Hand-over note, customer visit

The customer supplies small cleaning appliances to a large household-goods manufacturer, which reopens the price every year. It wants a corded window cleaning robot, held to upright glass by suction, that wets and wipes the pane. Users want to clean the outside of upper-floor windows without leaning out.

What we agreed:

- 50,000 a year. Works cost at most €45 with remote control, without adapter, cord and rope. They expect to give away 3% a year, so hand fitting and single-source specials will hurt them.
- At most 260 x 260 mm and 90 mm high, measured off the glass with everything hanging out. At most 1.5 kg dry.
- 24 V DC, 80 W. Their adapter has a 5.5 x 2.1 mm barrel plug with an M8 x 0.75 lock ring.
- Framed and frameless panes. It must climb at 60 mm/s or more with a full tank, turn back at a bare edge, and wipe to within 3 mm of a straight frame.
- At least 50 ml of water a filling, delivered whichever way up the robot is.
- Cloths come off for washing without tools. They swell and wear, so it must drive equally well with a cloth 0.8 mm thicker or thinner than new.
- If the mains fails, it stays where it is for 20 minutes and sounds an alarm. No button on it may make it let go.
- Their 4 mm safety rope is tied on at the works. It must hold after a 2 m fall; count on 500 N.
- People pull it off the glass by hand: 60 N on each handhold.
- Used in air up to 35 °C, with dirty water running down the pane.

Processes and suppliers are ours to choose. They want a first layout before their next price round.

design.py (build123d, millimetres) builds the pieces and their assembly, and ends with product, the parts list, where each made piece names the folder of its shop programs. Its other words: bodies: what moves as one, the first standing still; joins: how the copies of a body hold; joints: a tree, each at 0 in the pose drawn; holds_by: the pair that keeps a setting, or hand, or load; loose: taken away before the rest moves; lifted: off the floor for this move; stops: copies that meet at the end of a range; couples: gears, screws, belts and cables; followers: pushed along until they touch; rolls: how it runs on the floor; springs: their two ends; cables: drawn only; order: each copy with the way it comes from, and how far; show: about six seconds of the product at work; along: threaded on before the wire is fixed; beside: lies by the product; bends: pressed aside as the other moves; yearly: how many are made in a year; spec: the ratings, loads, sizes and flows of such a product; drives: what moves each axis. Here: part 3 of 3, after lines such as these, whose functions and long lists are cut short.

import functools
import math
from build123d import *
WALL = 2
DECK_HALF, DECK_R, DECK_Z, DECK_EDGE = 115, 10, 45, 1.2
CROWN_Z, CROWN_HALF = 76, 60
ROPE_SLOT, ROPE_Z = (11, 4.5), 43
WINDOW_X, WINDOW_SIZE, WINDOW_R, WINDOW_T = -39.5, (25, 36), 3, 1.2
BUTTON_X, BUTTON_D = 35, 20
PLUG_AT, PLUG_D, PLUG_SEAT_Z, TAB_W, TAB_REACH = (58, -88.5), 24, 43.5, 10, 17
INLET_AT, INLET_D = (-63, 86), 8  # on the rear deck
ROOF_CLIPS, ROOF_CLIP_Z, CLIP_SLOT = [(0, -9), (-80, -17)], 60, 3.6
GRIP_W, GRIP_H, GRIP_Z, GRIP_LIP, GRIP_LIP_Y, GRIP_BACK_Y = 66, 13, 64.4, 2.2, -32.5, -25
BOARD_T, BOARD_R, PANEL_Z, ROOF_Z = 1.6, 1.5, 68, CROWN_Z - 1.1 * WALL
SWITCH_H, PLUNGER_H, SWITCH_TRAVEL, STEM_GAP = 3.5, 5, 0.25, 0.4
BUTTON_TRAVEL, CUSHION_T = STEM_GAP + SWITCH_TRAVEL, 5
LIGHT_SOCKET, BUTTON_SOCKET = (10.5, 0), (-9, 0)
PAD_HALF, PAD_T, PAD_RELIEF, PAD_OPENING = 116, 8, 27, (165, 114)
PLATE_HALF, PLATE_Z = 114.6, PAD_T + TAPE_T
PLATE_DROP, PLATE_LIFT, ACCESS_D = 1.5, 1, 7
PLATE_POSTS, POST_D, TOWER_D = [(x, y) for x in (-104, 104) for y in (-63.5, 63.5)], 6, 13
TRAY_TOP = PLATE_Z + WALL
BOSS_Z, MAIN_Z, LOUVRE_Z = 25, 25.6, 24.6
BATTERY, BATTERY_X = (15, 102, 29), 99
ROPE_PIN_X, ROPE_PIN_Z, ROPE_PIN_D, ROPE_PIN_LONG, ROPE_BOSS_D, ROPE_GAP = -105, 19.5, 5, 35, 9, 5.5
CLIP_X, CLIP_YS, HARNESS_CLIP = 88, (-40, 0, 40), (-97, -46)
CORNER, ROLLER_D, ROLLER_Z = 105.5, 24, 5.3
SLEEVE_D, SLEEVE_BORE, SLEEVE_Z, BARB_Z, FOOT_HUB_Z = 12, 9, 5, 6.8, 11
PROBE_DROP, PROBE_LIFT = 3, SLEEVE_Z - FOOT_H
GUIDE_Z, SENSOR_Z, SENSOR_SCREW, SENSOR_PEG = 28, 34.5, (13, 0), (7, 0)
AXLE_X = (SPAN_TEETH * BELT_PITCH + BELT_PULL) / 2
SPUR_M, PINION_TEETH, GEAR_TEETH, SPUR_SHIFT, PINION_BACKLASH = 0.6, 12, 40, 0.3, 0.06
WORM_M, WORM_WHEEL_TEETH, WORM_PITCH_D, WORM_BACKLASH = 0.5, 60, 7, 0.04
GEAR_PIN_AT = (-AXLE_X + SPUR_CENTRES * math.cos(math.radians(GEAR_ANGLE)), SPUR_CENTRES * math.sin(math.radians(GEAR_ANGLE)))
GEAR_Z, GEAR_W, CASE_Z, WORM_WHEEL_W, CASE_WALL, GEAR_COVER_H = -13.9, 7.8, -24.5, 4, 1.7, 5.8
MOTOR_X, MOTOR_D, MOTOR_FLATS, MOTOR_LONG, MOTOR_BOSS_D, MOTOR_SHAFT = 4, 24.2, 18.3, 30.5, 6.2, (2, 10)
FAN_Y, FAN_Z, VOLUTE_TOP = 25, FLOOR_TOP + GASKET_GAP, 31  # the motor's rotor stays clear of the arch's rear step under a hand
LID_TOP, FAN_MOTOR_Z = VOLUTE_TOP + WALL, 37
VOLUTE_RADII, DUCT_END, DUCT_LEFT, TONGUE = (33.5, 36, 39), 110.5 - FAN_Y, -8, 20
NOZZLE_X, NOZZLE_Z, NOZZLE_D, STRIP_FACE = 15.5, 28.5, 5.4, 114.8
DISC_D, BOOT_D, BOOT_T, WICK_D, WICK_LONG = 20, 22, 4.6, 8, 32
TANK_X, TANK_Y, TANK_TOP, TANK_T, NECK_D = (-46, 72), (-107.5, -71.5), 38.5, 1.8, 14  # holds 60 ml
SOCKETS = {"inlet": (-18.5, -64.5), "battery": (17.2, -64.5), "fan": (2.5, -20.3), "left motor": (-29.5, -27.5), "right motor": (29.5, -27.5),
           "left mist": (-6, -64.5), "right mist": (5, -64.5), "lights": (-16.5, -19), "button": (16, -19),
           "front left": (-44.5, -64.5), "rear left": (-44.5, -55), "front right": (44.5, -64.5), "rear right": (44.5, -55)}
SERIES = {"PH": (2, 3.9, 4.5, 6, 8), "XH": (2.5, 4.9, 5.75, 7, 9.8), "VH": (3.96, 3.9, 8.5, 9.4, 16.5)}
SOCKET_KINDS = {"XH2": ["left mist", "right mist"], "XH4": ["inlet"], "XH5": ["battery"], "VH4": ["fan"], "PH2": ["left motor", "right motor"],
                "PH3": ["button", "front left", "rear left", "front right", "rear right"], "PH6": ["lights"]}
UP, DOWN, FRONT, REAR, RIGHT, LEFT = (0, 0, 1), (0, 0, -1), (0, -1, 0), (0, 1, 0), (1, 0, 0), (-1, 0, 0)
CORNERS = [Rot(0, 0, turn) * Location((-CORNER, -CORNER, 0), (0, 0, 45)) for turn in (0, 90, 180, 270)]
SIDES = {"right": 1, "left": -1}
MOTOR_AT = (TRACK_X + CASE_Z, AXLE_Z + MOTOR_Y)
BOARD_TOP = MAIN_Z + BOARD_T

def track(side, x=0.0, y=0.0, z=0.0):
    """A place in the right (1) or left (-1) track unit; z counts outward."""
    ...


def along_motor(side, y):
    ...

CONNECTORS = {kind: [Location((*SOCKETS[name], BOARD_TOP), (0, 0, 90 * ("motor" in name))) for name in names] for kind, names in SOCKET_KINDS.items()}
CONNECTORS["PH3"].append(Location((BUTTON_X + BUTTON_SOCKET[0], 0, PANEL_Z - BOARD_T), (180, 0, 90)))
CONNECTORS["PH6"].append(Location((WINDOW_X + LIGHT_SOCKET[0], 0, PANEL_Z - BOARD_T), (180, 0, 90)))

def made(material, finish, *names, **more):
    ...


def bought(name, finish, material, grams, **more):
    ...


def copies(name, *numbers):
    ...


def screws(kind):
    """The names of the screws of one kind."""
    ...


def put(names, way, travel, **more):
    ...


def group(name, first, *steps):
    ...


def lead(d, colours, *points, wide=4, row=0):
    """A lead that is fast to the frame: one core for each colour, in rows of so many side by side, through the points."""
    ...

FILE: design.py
def into(socket, high=41):
    """The last two points of a lead that comes down into its plug on the main board."""
    kind, = [kind for kind, names in SOCKET_KINDS.items() if socket in names]
    return (*SOCKETS[socket], high), (*SOCKETS[socket], BOARD_TOP + SERIES[kind[:2]][4] - 1)


def on_main_board(half):
    """The names of the main board's headers or plugs."""
    return [f"{kind} {half}-{n}" for kind, names in SOCKET_KINDS.items() for n in range(1, len(names) + 1)]


def track_steps(name, side, n):
    out, inward, hand = (side, 0, 0), (-side, 0, 0), name.title()
    return [
        group(f"{name} axle", f"Drive axle-{n}", put(f"Output gear-{n}", inward, 12)),
        group(f"{name} motor", [f"Track motor-{n}", f"Track rotor-{n}"], put(f"Worm-{n}", FRONT, 12), put([f"Worm bearing-{n}", f"Worm bearing ring-{n}"], FRONT, 8), put(f"Worm clip-{n}", DOWN, 8)),
        group(f"{name} worm wheel", f"Pinion-{n}", put(f"Worm wheel-{n}", inward, 8)),
        group(f"{name} belt", [f"Belt core-{n}", f"Belt tread-{n}"]),
        group(f"{name} idler", f"Idler wheel-{n}", put(f"Idler pin-{n}", inward, 25)),
        group(f"{name} outer shell", f"Outer shell-{n}", put(copies("Small bush", 3 * n - 1, 3 * n), inward, 16)),
        group(f"{name} track", f"{hand} inner shell-1",
              put([f"Axle bush-{n}", f"Small bush-{3 * n - 2}"], out, 18), put(f"Gear pin-{n}", inward, 16), put(f"@{name} axle", inward, 40),
              # The wheel is pressed on while the case is open and an anvil can bear on the axle's end. Worm, wheel and gears are greased before the cover goes on.
              put(f"Drive wheel-{n}", out, 25), put(f"@{name} worm wheel", inward, 20), put(f"@{name} motor", inward, 20), put(f"{hand} gear cover-1", inward, 15), put(screws("gear")[4 * n - 4:4 * n], inward, 18),
              put(f"@{name} belt", out, 25), put(f"@{name} idler", out, 28), put(f"@{name} outer shell", out, 18), put(screws("hood")[2 * n - 2:2 * n], out, 25))]


TRACKS = [(name, side, n) for n, (name, side) in enumerate(SIDES.items(), 1)]
PROBES = [(n, tuple(place.position)[:2]) for n, place in enumerate(CORNERS, 1)]
FOUR = (1, 2, 3, 4)
# The leads of lamps and button, from the cover's clip through a free loop of 130 mm to the chassis's clip, and on round the left track
HARNESS = [(-70, ROOF_CLIPS[1][1], 62), (*ROOF_CLIPS[1], 62), (-86, ROOF_CLIPS[1][1], 61.5), (-94, -22, 56.5), (-98, -31, 52), (-102, -45, 48), (-103, -53, 42), (-103, -46, 35), (-102, -26, 35), (-100, -16, 29),
           (-97.5, -23, 22), (HARNESS_CLIP[0], -37, 21), (*HARNESS_CLIP, 21), (HARNESS_CLIP[0], -52, 21.5), (-93, -57, 27), (-88, -58.5, 35), (-77, -58, 40), (-60, -57.5, 40.4), (-46, -54, 40.4), (-36, -44, 41)]
PANEL_PLUG_Z = PANEL_Z - BOARD_T - SERIES["PH"][4] + 1
TRACK_MOTOR = "brushed DC motor FK-280, 24 V 4 W, 6000 rpm, 6 mNm, knurled 2 mm shaft"
FAN_MOTOR = "brushless outer-rotor fan motor with driver and two ball bearings, 12 to 24 V 65 W, 27000 rpm"
MIST_DISC = "ultrasonic mesh disc 20 mm, 108 kHz, 80 V peak to peak, 1.5 W, in its silicone boot"
BELT = "timing belt 16 T5 / 250, polyurethane with aramid cords, with a ground TPU backing of 3 mm"
SWITCH = "tactile switch 6 x 6 x 5, 12 V 50 mA, with return dome"
REMOTE_CONTROL = "infrared remote control, ten keys"
CONTACT_AMPS = {"PH": 2, "XH": 3, "VH": 10}
INLET_THREAD = {"d": INLET_D, "pitch": 0.75, "from": [0, 0, 0]}

product = {
    "name": "Window cleaning robot",
    "yearly": 50000,
    "pieces": {
        **made("ABS", "#f1f1f6 plastic", "Cover"),
        **made("ABS", "#1d1e22 plastic", "Handle insert", "Button", "Chassis", "Pad plate", "Nozzle strip"),
        **made("ABS", "dark grey plastic", "Right inner shell", "Left inner shell", "Outer shell", "Right gear cover", "Left gear cover", "Fan housing", "Fan lid"),
        **made("ABS", "#b9d4e6 plastic", "Tank", "Tank lid"),
        **made("PC", "#08080a plastic", "Window"),
        **made("acetal (POM)", "#23252b plastic", "Roller", "Foot"),
        **made("acetal (POM)", "white plastic", "Drive wheel", "Idler wheel", "Worm wheel"),
        **made("PA6", "black plastic", "Sleeve"),
        **made("PA6-GF30", "black plastic", "Impeller", "Shroud", "Output gear"),
        **made("rubber EPDM", "black rubber", "Plate seal"),
        **made("silicone", "black rubber", "Fill plug"),
        **made("silicone", "white rubber", "Pressure tube"),
        **made("foam", "black foam", "Filler gasket", "Track gasket", "Fan gasket", "Battery pad", "Button cushion"),
        **made("fabric", "black fabric", "Hook tape"),  # nylon hook tape with an adhesive back
        **made("felt", "#c9b21a felt", "Pad"),  # microfibre on foam with a loop back
        **made("felt", "white felt", "Feed felt"),
        **made("brass C360", "brass", "Worm", "Pinion", "Impeller hub"),
        **made("stainless steel 303", "stainless steel", "Drive axle"),
        **made("stainless steel 304", "stainless steel", "Probe pin", "Probe spring", "Plate spring", "Idler pin"),
        **made("FR4", "green", "Main board", "Light board", "Button board"),
        "Track motor": bought(TRACK_MOTOR, "zinc steel", "steel", 47),
        "Track rotor": bought(TRACK_MOTOR, "steel", "steel", 1),
        "Belt core": bought(BELT, "#e4e0d0 plastic", "TPU", 8),
        "Belt tread": bought(BELT, "grey rubber", "TPU", 15),
        "Fan stator": bought(FAN_MOTOR, "aluminium", "steel", 52),
        "Fan driver": bought(FAN_MOTOR, "green plastic", "FR4", 8),
        "Fan rotor": bought(FAN_MOTOR, "zinc steel", "steel", 36),
        "Mist disc": bought(MIST_DISC, "stainless steel", "stainless steel 304", 1.2),
        "Disc boot": bought(MIST_DISC, "black rubber", "silicone", 1),
        "Wick": bought("humidifier wick 8 x 32", "white felt", "felt", 0.4),
        "Breather": bought("vent patch 8 mm, PTFE membrane on a self-adhesive polyester ring", "white plastic", "PET", 0.03),
        "Battery": bought("lithium-ion pack 4S 14.8 V 800 mAh, 14500 cells for 5 A, with protection board, balancer and thermistor", "blue plastic", "steel", 85),
        "DC inlet": bought("DC socket 5.5 x 2.1, 24 V 5 A, M8 x 0.75 barrel", "chrome", "brass", 6, threads=[{"male": True, **INLET_THREAD, "to": [0, 0, 7.2]}]),
        "Inlet nut": bought("panel nut M8 x 0.75, 10 across flats", "chrome", "brass", 0.8, threads=[{"male": False, **INLET_THREAD, "to": [0, 0, 2.5]}]),
        "Blue lamp": bought("blue LED 3 mm on spacer, 5 mA", "#1a9cf0 plastic", "PC", 0.2),
        "Red lamp": bought("red LED 3 mm on spacer, 5 mA", "#e81418 plastic", "PC", 0.2),
        "Green lamp": bought("green LED 3 mm on spacer, 5 mA", "#14a040 plastic", "PC", 0.2),
        "Receiver": bought("infrared receiver 38 kHz in holder, 3.3 V", "#3c404a plastic", "PC", 0.6),
        "Switch": bought(SWITCH, "black plastic", "PA6", 0.2),

        "Switch plunger": bought(SWITCH, "black plastic", "PA6", 0.05),
        "Pressure sensor": bought("gauge pressure sensor -10 kPa, 3.3 V, 3 mm port", "black plastic", "PPS-GF40", 0.4),
        "Edge sensor": bought("slotted optical switch, 5 mm gap, 3.3 V, with three-wire lead", "black plastic", "PC", 1.5),
        "Axle bush": bought("sintered bronze bush ISO 2795 6 x 9 x 4", "bronze", "sintered bronze", 1),
        "Small bush": bought("sintered bronze bush ISO 2795 4 x 7 x 3", "bronze", "sintered bronze", 0.5),
        "Remote case": bought(REMOTE_CONTROL, "white plastic", "ABS", 22),
        "Remote keypad": bought(REMOTE_CONTROL, "black rubber", "silicone", 2),
        **{f"{kind} {half}": bought(f"JST {kind[:2]} {half}, {kind[2]} ways, {CONTACT_AMPS[kind[:2]]} A a contact", "#efeadb plastic", "PA6", round(0.05 * int(kind[2]) * SERIES[kind[:2]][0], 1))
           for kind in SOCKET_KINDS for half in ("header", "plug")},
        "Worm bearing": {"bought": "BEARING 683"},
        "Worm bearing ring": {"bought": "BEARING 683"},
        "Worm clip": {"bought": "DIN6799 1.9"},
        "Gear pin": {"bought": "ISO2338 3x18", "finish": "stainless steel", "material": "stainless steel 304"},
        "Rope pin": {"bought": "ISO2338 5x35", "finish": "stainless steel", "material": "stainless steel 304"},
        "Probe clip": {"bought": "DIN6799 3.2"},
        "Screw": {"bought": "TAPPING 2.9x9.5"},
        "Plate screw": bought("flange-head thread-forming screw 2.9 x 9.5, flange 9", "zinc steel", "steel", 1, threads=[{"male": True, "d": 2.9, "pitch": -1.3, "from": [0, 0, 0], "to": [0, 0, -9.5]}]),
        "Long screw": {"bought": "TAPPING 2.9x13"},
        "Small screw": {"bought": "TAPPING 2.2x6.5"}},
    "bodies": {
        "frame": ["Chassis-1"],
        **{f"{name} drive wheel": [f"Drive wheel-{n}", f"Drive axle-{n}", f"Output gear-{n}"] for name, _, n in TRACKS},
        **{f"{name} idler wheel": [f"Idler wheel-{n}", f"Idler pin-{n}"] for name, _, n in TRACKS},
        **{f"{name} worm wheel": [f"Worm wheel-{n}", f"Pinion-{n}"] for name, _, n in TRACKS},
        **{f"{name} worm": [f"Worm-{n}", f"Track rotor-{n}", f"Worm bearing ring-{n}", f"Worm clip-{n}"] for name, _, n in TRACKS},
        "impeller": ["Fan rotor-1", "Impeller hub-1", "Impeller-1", "Shroud-1"],
        **{f"foot {n}": [f"Foot-{n}", f"Probe pin-{n}", f"Probe clip-{n}"] for n in FOUR},
        **{f"roller {n}": [f"Roller-{n}"] for n in FOUR},
        "button": ["Button-1"],
        "plunger": ["Switch plunger-1"],
        "plug": ["Fill plug-1"],
        "plate": ["Pad plate-1", "Hook tape-1", *copies("Plate screw", *FOUR)],
        "pad": ["Pad-1"]},
    # What is pressed into plastic is also shut in, and flats carry its torque. The worm grips by the shaft's knurl, the fan's hub by its reamed fit.
    "joins": [
        *[join for name, _, n in TRACKS for join in (
            [f"Drive wheel-{n}", f"Drive axle-{n}", "press"], [f"Output gear-{n}", f"Drive axle-{n}", "press"], [f"Idler wheel-{n}", f"Idler pin-{n}", "press"],
            [f"Worm-{n}", f"Track rotor-{n}", "press"], [f"Worm bearing ring-{n}", f"Worm-{n}", "press"], [f"Worm wheel-{n}", f"Pinion-{n}", "overmould"],
            *[[copy, f"{name.title()} inner shell-1", "press"] for copy in (f"Axle bush-{n}", f"Small bush-{3 * n - 2}")],
            *[[copy, f"Outer shell-{n}", "press"] for copy in copies("Small bush", 3 * n - 1, 3 * n)], [f"Track gasket-{n}", "Chassis-1", "glue"])],
        *[[f"Foot-{n}", f"Probe pin-{n}", "overmould"] for n in FOUR],
        ["Impeller hub-1", "Fan rotor-1", "press"], ["Impeller-1", "Impeller hub-1", "overmould"], ["Shroud-1", "Impeller-1", "weld"], ["Fan gasket-1", "Fan housing-1", "glue"],
        ["Tank lid-1", "Tank-1", "weld"], ["Breather-1", "Tank lid-1", "glue"], ["Filler gasket-1", "Tank lid-1", "glue"], ["Window-1", "Cover-1", "glue"], ["Rope pin-1", "Chassis-1", "press"],
        *[[f"{name}-1", "Light board-1", "solder"] for name in ("Blue lamp", "Red lamp", "Green lamp", "Receiver")],
        ["Switch-1", "Button board-1", "solder"], ["Pressure sensor-1", "Main board-1", "solder"], ["Pressure tube-1", "Chassis-1", "press"],
        *[[header, "Main board-1", "solder"] for header in on_main_board("header")], ["PH6 header-2", "Light board-1", "solder"], ["PH3 header-6", "Button board-1", "solder"],
        *[[f"{kind} plug-{n}", f"{kind} header-{n}", "press"] for kind, places in CONNECTORS.items() for n in range(1, len(places) + 1)],
        ["Battery pad-1", "Battery-1", "glue"], ["Plate seal-1", "Chassis-1", "glue"], ["Hook tape-1", "Pad plate-1", "glue"],
        *[[f"Roller-{n}", f"Sleeve-{n}", "snap"] for n in FOUR]],
    "joints": [
        *[{"name": f"{name} {joint}", "type": "hinge", "on": "frame", "moves": f"{name} {body}", "at": list(at.position), "axis": axis} for name, side, _ in TRACKS for joint, body, at, axis in (
            ("track", "drive wheel", track(side, -AXLE_X), RIGHT), ("idler", "idler wheel", track(side, AXLE_X), RIGHT),
            ("reducer", "worm wheel", track(side, *GEAR_PIN_AT, CASE_Z), RIGHT), ("motor", "worm", along_motor(side, MOTOR_X), REAR))],
        {"name": "fan", "type": "hinge", "on": "frame", "moves": "impeller", "at": [0, FAN_Y, FAN_MOTOR_Z], "axis": UP},
        # A foot drops where it passes the edge of a frameless pane
        *[{"name": f"probe {n}", "type": "slide", "on": "frame", "moves": f"foot {n}", "at": [*at, BOSS_Z], "axis": UP, "range": [-PROBE_DROP, PROBE_LIFT], "lifted": True} for n, at in PROBES],
        *[{"name": f"corner roller {n}", "type": "hinge", "on": "frame", "moves": f"roller {n}", "at": [*at, FOOT_HUB_Z], "axis": UP} for n, at in PROBES],
        {"name": "power", "type": "slide", "on": "frame", "moves": "button", "at": [BUTTON_X, 0, CROWN_Z], "axis": DOWN, "range": [0, BUTTON_TRAVEL], "holds_by": ["Button cushion-1", "Button-1"]},
        {"name": "switch", "type": "slide", "on": "frame", "moves": "plunger", "at": [BUTTON_X, 0, PANEL_Z], "axis": DOWN, "range": [0, SWITCH_TRAVEL]},
        # The plug sticks in the neck by its bead, and is pulled out for filling.
        {"name": "filling", "type": "slide", "on": "frame", "moves": "plug", "at": [*PLUG_AT, DECK_Z], "axis": UP, "range": [0, 12], "loose": True},
        # The plate floats on four springs, so that the treads reach the glass whatever the pad's thickness; off the glass it hangs on its screws.
        {"name": "pad float", "type": "slide", "on": "frame", "moves": "plate", "at": [0, 0, BOSS_Z], "axis": UP, "range": [-PLATE_DROP, PLATE_LIFT], "lifted": True},
        {"name": "pad change", "type": "slide", "on": "plate", "moves": "pad", "at": [0, 0, PAD_T], "axis": DOWN, "range": [0, 20], "loose": True}],
    "stops": [
        *[{"joint": f"probe {n}", "at": at, "between": [f"{name}-{n}", f"Sleeve-{n}"]} for n in FOUR for at, name in ((-PROBE_DROP, "Probe clip"), (PROBE_LIFT, "Foot"))],
        {"joint": "pad float", "at": -PLATE_DROP, "between": ["Plate screw-1", "Chassis-1"]}, {"joint": "pad float", "at": PLATE_LIFT, "between": ["Pad plate-1", "Chassis-1"]},
        {"joint": "power", "at": 0, "between": ["Button-1", "Cover-1"]}, {"joint": "power", "at": BUTTON_TRAVEL, "between": ["Button-1", "Switch plunger-1"]},
        {"joint": "switch", "at": SWITCH_TRAVEL, "between": ["Switch plunger-1", "Switch-1"]}],
    "followers": [{"joint": "switch", "between": ["Switch plunger-1", "Button-1"], "toward": -1}],
    "bends": [["Button cushion-1", "Button-1"], ["Plate seal-1", "Pad plate-1"]],
    "couples": [couple for name, _, n in TRACKS for couple in (
        {"follows": f"{name} idler", "drive": f"{name} track", "between": [f"Idler wheel-{n}", f"Drive wheel-{n}"], "belt": f"Belt core-{n}"},
        {"follows": f"{name} reducer", "drive": f"{name} track", "ratio": -GEAR_TEETH / PINION_TEETH, "between": [f"Pinion-{n}", f"Output gear-{n}"]},
        {"follows": f"{name} motor", "drive": f"{name} reducer", "ratio": WORM_WHEEL_TEETH, "between": [f"Worm-{n}", f"Worm wheel-{n}"]})],
    "springs": [
        *[{"copy": f"Probe spring-{n}", "from": [f"foot {n}", [*at, FOOT_HUB_Z]], "to": ["frame", [*at, BOSS_Z]]} for n, at in PROBES],
        *[{"copy": f"Plate spring-{n}", "from": ["plate", [*at, TRAY_TOP]], "to": ["frame", [*at, BOSS_Z]]} for n, at in enumerate(PLATE_POSTS, 1)]],
    # Tracks: 6 mN m x 200 x 0.39 = 0.47 N m at 30 rpm: 21 N each at the belt's pitch line, and 70 mm/s. Worm and gears run in a plastic-safe PTFE grease, NLGI 2,
    # friction 0.09: the worm passes 0.42 and still locks itself. Fan: 27,000 rpm, 88 m/s at the blade tips, up to 5 kPa; the controller holds 3 kPa by the pressure sensor.
    "drives": [
        *[{"joint": f"{name} track", "by": [f"Track motor-{n}", f"Track rotor-{n}"], "rated": 0.47, "peak": 1.1, "speed": 180, "brake": False} for name, _, n in TRACKS],
        {"joint": "fan", "by": ["Fan stator-1", "Fan rotor-1"], "rated": 0.018, "peak": 0.04, "speed": 162000, "brake": False}],
    "rolls": {"along": FRONT, "wheels": [[f"{name} track", f"Drive wheel-{n}"] for name, _, n in TRACKS]},
    "beside": ["Remote case-1", "Remote keypad-1"],
    # The mains adapter, its cord and the safety rope stay outside the robot
    # Supply: 24 V 3.75 A from the adapter, through inlet, fuse and diode to the bus. When the mains fails, a step-up converter holds the bus at 18.5 V from the pack
    # (12 to 16.8 V, fuse 4 A); the tracks stop, the buzzer sounds, and the fan holds 2.4 kPa with 22 W: 2.7 A from the pack at most, for about 29 minutes, or 23 with an aged pack.
    # Bus: the fan's own driver (2.7 A), a DRV8870 for each track motor (0.2 A, limited to 0.48 A, and in a turn to 11 W for both), two mist drivers (0.06 A each), the 5 V converter.
    # 5 V (0.1 A): the buzzer, and the 3.3 V regulator for controller, gyroscope, pressure sensor, edge sensors, lamps, receiver and button.
    # The controller reads both track motors' currents, and finds a window frame by their rise. Inlet and pack have two cores and contacts a pole (JST XH, 6 A), the fan a JST VH (10 A).
    # The mist discs have JST XH plugs and the track motors JST PH, so that neither lead fits the other's socket.
    # A MAX1873 charges the pack with 0.36 A, then at 16.8 V, in under 3 hours; the controller ends the charge, pauses it at full fan power, and stops it by the pack's thermistor.
    # The button makes the controller stop tracks and mist; the fan runs on, or the robot would fall. The leads to the cover are long enough to lay it aside.
    "cables": sum([
        lead(1.4, "red red black black", (*INLET_AT, DECK_Z - 14), (-61, 86.5, 24), (-50, 90, 21), (-34, 93, 21), (-24, 85, 21), (-32, 76, 21), (-54, 76, 22.5), (-76, 76, 26.5), (-86.5, 67, 25.5), (-CLIP_X, 52, 22.3),
             (-CLIP_X, 0, 22.3), (-CLIP_X, -48, 22.3), (-86, -62, 29), (-74, -68, 36), (-52, -69, 38.5), (-30, -66.5, 40.8), (-23, -65, 40.8), *into("inlet", 38.5), wide=2, row=-0.5),
        lead(1.4, "red red white black black", (BATTERY_X, -BATTERY[1] / 2, 35), (BATTERY_X - 3, -61, 35), (80, -67, 35), (34, -66.5, 40.5), (22, -65, 40.8), *into("battery", 38.5), wide=3, row=-0.5),
        lead(1.6, "red black blue yellow", (0, FAN_Y - 35, FAN_MOTOR_Z + 4), (0, FAN_Y - 35, 49), (1.2, FAN_Y - 40.5, 54.5), *into("fan", 49)),
        *[lead(1.1, colour, (side * MOTOR_AT[0], MOTOR_X + MOTOR_LONG + 3.5, MOTOR_AT[1] + pole * 4.5), (side * 40, 42, 47 + pole * 3), (side * 31, 41, 47 + pole), (side * 28, 33, 47 + pole), (side * 28, -14, 47 + pole),
               *[(x, y - pole, z) for x, y, z in into(f"{name} motor")]) for name, side in SIDES.items() for colour, pole in (("red", 1), ("black", -1))],
        *[lead(0.9, "red black", (side * NOZZLE_X, TANK_Y[0] - 2, NOZZLE_Z + BOOT_D / 2 - 0.5), (side * NOZZLE_X, TANK_Y[0] - 1.2, 40.6), (side * NOZZLE_X, TANK_Y[0] + 2, 40.8), (side * NOZZLE_X, TANK_Y[0] + 12, 40.8), (side * 9, -74, 41.6), *into(f"{name} mist", 39.5)) for name, side in SIDES.items()],
        lead(0.9, "red black white blue orange green", (WINDOW_X + LIGHT_SOCKET[0], 0, PANEL_PLUG_Z), (WINDOW_X + LIGHT_SOCKET[0], 0, 56), (-29, -6, 52.5), (-32, -13, 57), (-43, -17, 61.5),
             *HARNESS, (-24, -30, 45), *into("lights", 40), wide=3),
        lead(0.9, "red black white", (BUTTON_X + BUTTON_SOCKET[0], 0, PANEL_PLUG_Z), (BUTTON_X + BUTTON_SOCKET[0], 0, 56), (23, -5, 53), (15, -9, 58.5), (*ROOF_CLIPS[0], 62.5), (-16, -11, 62), (-32, -17, 62),
             *HARNESS, (-20, -36, 46), (6, -33, 45), *into("button", 40), row=-1),
        *[lead(0.9, "red black blue", (side * 99, -99, SENSOR_Z + 4), (side * 93, -93, 41), (side * 88, -80, 39), (side * 80, -66, 39.5), (side * 54, -64.5, 40.5), *into(f"front {name}", 37)) for name, side in SIDES.items()],
        *[lead(0.9, "red black blue", (side * 99, 99, SENSOR_Z + 4), (side * 93, 93, 41), (side * 88.5, 76, 32), (side * CLIP_X, 54, 20), (side * CLIP_X, 0, 20), (side * CLIP_X, -50, 20), (side * 88.5, -58, 27), (side * 82, -62, 36), (side * 54, -60.5, 38), *into(f"rear {name}", 36.5))
          for name, side in SIDES.items()]], []),
    "order": [
        *[step for unit in TRACKS for step in track_steps(*unit)],
        # Impeller, feet and worm wheels are moulded on in their moulds
        group("impeller", "Impeller hub-1", put("Impeller-1", UP, 10), put("Shroud-1", DOWN, 6)),
        # Pressed on its rotor, the impeller is spun and its land is milled to grade G6.3: 0.1 g mm for rotor and impeller together.
        group("fan top", "Fan lid-1", put(["Fan stator-1", "Fan driver-1", "Fan rotor-1"], UP, 18), put(screws("fan motor"), UP, 20), put("@impeller", DOWN, 12)),
        group("fan bottom", "Fan housing-1", put("Fan gasket-1", DOWN, 6)),
        *[group(f"probe {n}", f"Probe pin-{n}", put(f"Foot-{n}", DOWN, 12)) for n in FOUR],
        *[group(f"nozzle {n}", [f"Mist disc-{n}", f"Disc boot-{n}"]) for n in (1, 2)],
        group("tank", "Tank-1", put("Feed felt-1", UP, 20), put("Tank lid-1", UP, 8), put(["Breather-1", "Filler gasket-1"], UP, 5), put(copies("Wick", 1, 2), FRONT, 38), put("@nozzle 1", FRONT, 8), put("@nozzle 2", FRONT, 8), put("Nozzle strip-1", FRONT, 18), put(screws("strip"), FRONT, 12)),
        group("main board", "Main board-1", put("Pressure sensor-1", DOWN, 8), put(on_main_board("header"), UP, 15)),
        group("light board", "Light board-1", put(["Blue lamp-1", "Red lamp-1", "Green lamp-1", "Receiver-1"], UP, 8), put("PH6 header-2", DOWN, 8), put("PH6 plug-2", DOWN, 8)),
        group("button board", "Button board-1", put(["Switch-1", "Switch plunger-1"], UP, 8), put("Button cushion-1", UP, 6), put("PH3 header-6", DOWN, 8), put("PH3 plug-6", DOWN, 8)),
        group("cover", "Cover-1", {"put": ["Handle insert-1"], "path": [[0, 3.6, 0], [0, 0, -60]]}, {"put": ["Handle insert-2"], "path": [[0, -3.6, 0], [0, 0, -60]]}, put(screws("handle"), DOWN, 60),
              put("Window-1", UP, 6), put("Button-1", DOWN, 62), put("@light board", DOWN, 62), put("@button board", DOWN, 62), put(screws("panel"), DOWN, 60), put("DC inlet-1", DOWN, 36), put("Inlet nut-1", UP, 8)),
        group("pad plate", "Pad plate-1", put("Hook tape-1", DOWN, 12), put(copies("Plate spring", *FOUR), UP, 20)),
        {"put": ["Chassis-1"]},
        put(["Track gasket-1", "Track gasket-2", "Pressure tube-1", "Rope pin-1"], UP, 40),
        put("@fan bottom", UP, 32), put("@fan top", UP, 32), put(screws("fan"), UP, 35),
        put("@right track", UP, 60), put("@left track", UP, 60), put(screws("track"), UP, 50), put(screws("tray"), DOWN, 20),
        put(copies("Sleeve", *FOUR), UP, 35), put(screws("sleeve"), UP, 20), put(copies("Roller", *FOUR), DOWN, 14), put(copies("Probe spring", *FOUR), DOWN, 24),
        *[put(f"@probe {n}", DOWN, 40) for n in FOUR], *[put(f"Probe clip-{n}", (x / abs(x), y / abs(y), 0), 10) for n, (x, y) in PROBES],
        put(copies("Edge sensor", *FOUR), UP, 15), put(screws("sensor"), UP, 15),
        put("@tank", UP, 35), put(screws("tank"), UP, 20), put("@main board", UP, 50), put(screws("main"), UP, 50), put("Battery-1", UP, 35), put("Battery pad-1", UP, 20),
        # Pushed up to its stop, the plate's rib enters the seal's outer rim. The cover lies upside down at the left while its leads are plugged in and clipped.
        put("Plate seal-1", DOWN, 20), put("@pad plate", DOWN, 30), put(copies("Plate screw", *FOUR), UP, 20),
        put(on_main_board("plug"), UP, 40), put("@cover", UP, 55), put(screws("cover"), DOWN, 42), put("Pad-1", DOWN, 12), put("Fill plug-1", UP, 12),
        put(["Remote case-1", "Remote keypad-1"], UP, 12)],
    "show": [
        {"move": {"power": BUTTON_TRAVEL}, "seconds": 0.3}, {"move": {"power": 0}, "light": True, "seconds": 0.3},
        {"move": {"fan": 1440}, "seconds": 1, "steady": True},
        {"move": {"roll": 200, "fan": 5040}, "seconds": 2.5, "steady": True},
        {"move": {"roll": 0, "fan": 8640}, "seconds": 2.5, "steady": True}],
    "spec": {
        "grams": 1350, "volts": 24, "watts": 80,
        "flows": [{"of": "air", "bar": 0.05, "in": [0, FAN_Y, PLATE_Z + 1], "out": [(DUCT_LEFT + VOLUTE_RADII[2]) / 2, FAN_Y + DUCT_END - 2, (FAN_Z + WALL + VOLUTE_TOP) / 2], "bore": 2}],
        "loads": [{"on": "Rope pin-1", "newtons": 500, "way": LEFT, "at": [ROPE_PIN_X, 0, ROPE_Z]}, {"joint": "right track", "newton_metres": 0.47}, {"joint": "left track", "newton_metres": 0.47},
                  *[{"on": f"Handle insert-{n}", "newtons": 60, "way": UP, "at": [0, side * GRIP_LIP_Y, GRIP_Z + GRIP_H / 2]} for n, side in ((1, 1), (2, -1))],
                  {"on": "Roller-1", "newtons": 90, "way": REAR, "at": [-CORNER, -CORNER - ROLLER_D / 2, FOOT_HUB_Z]}]},
}
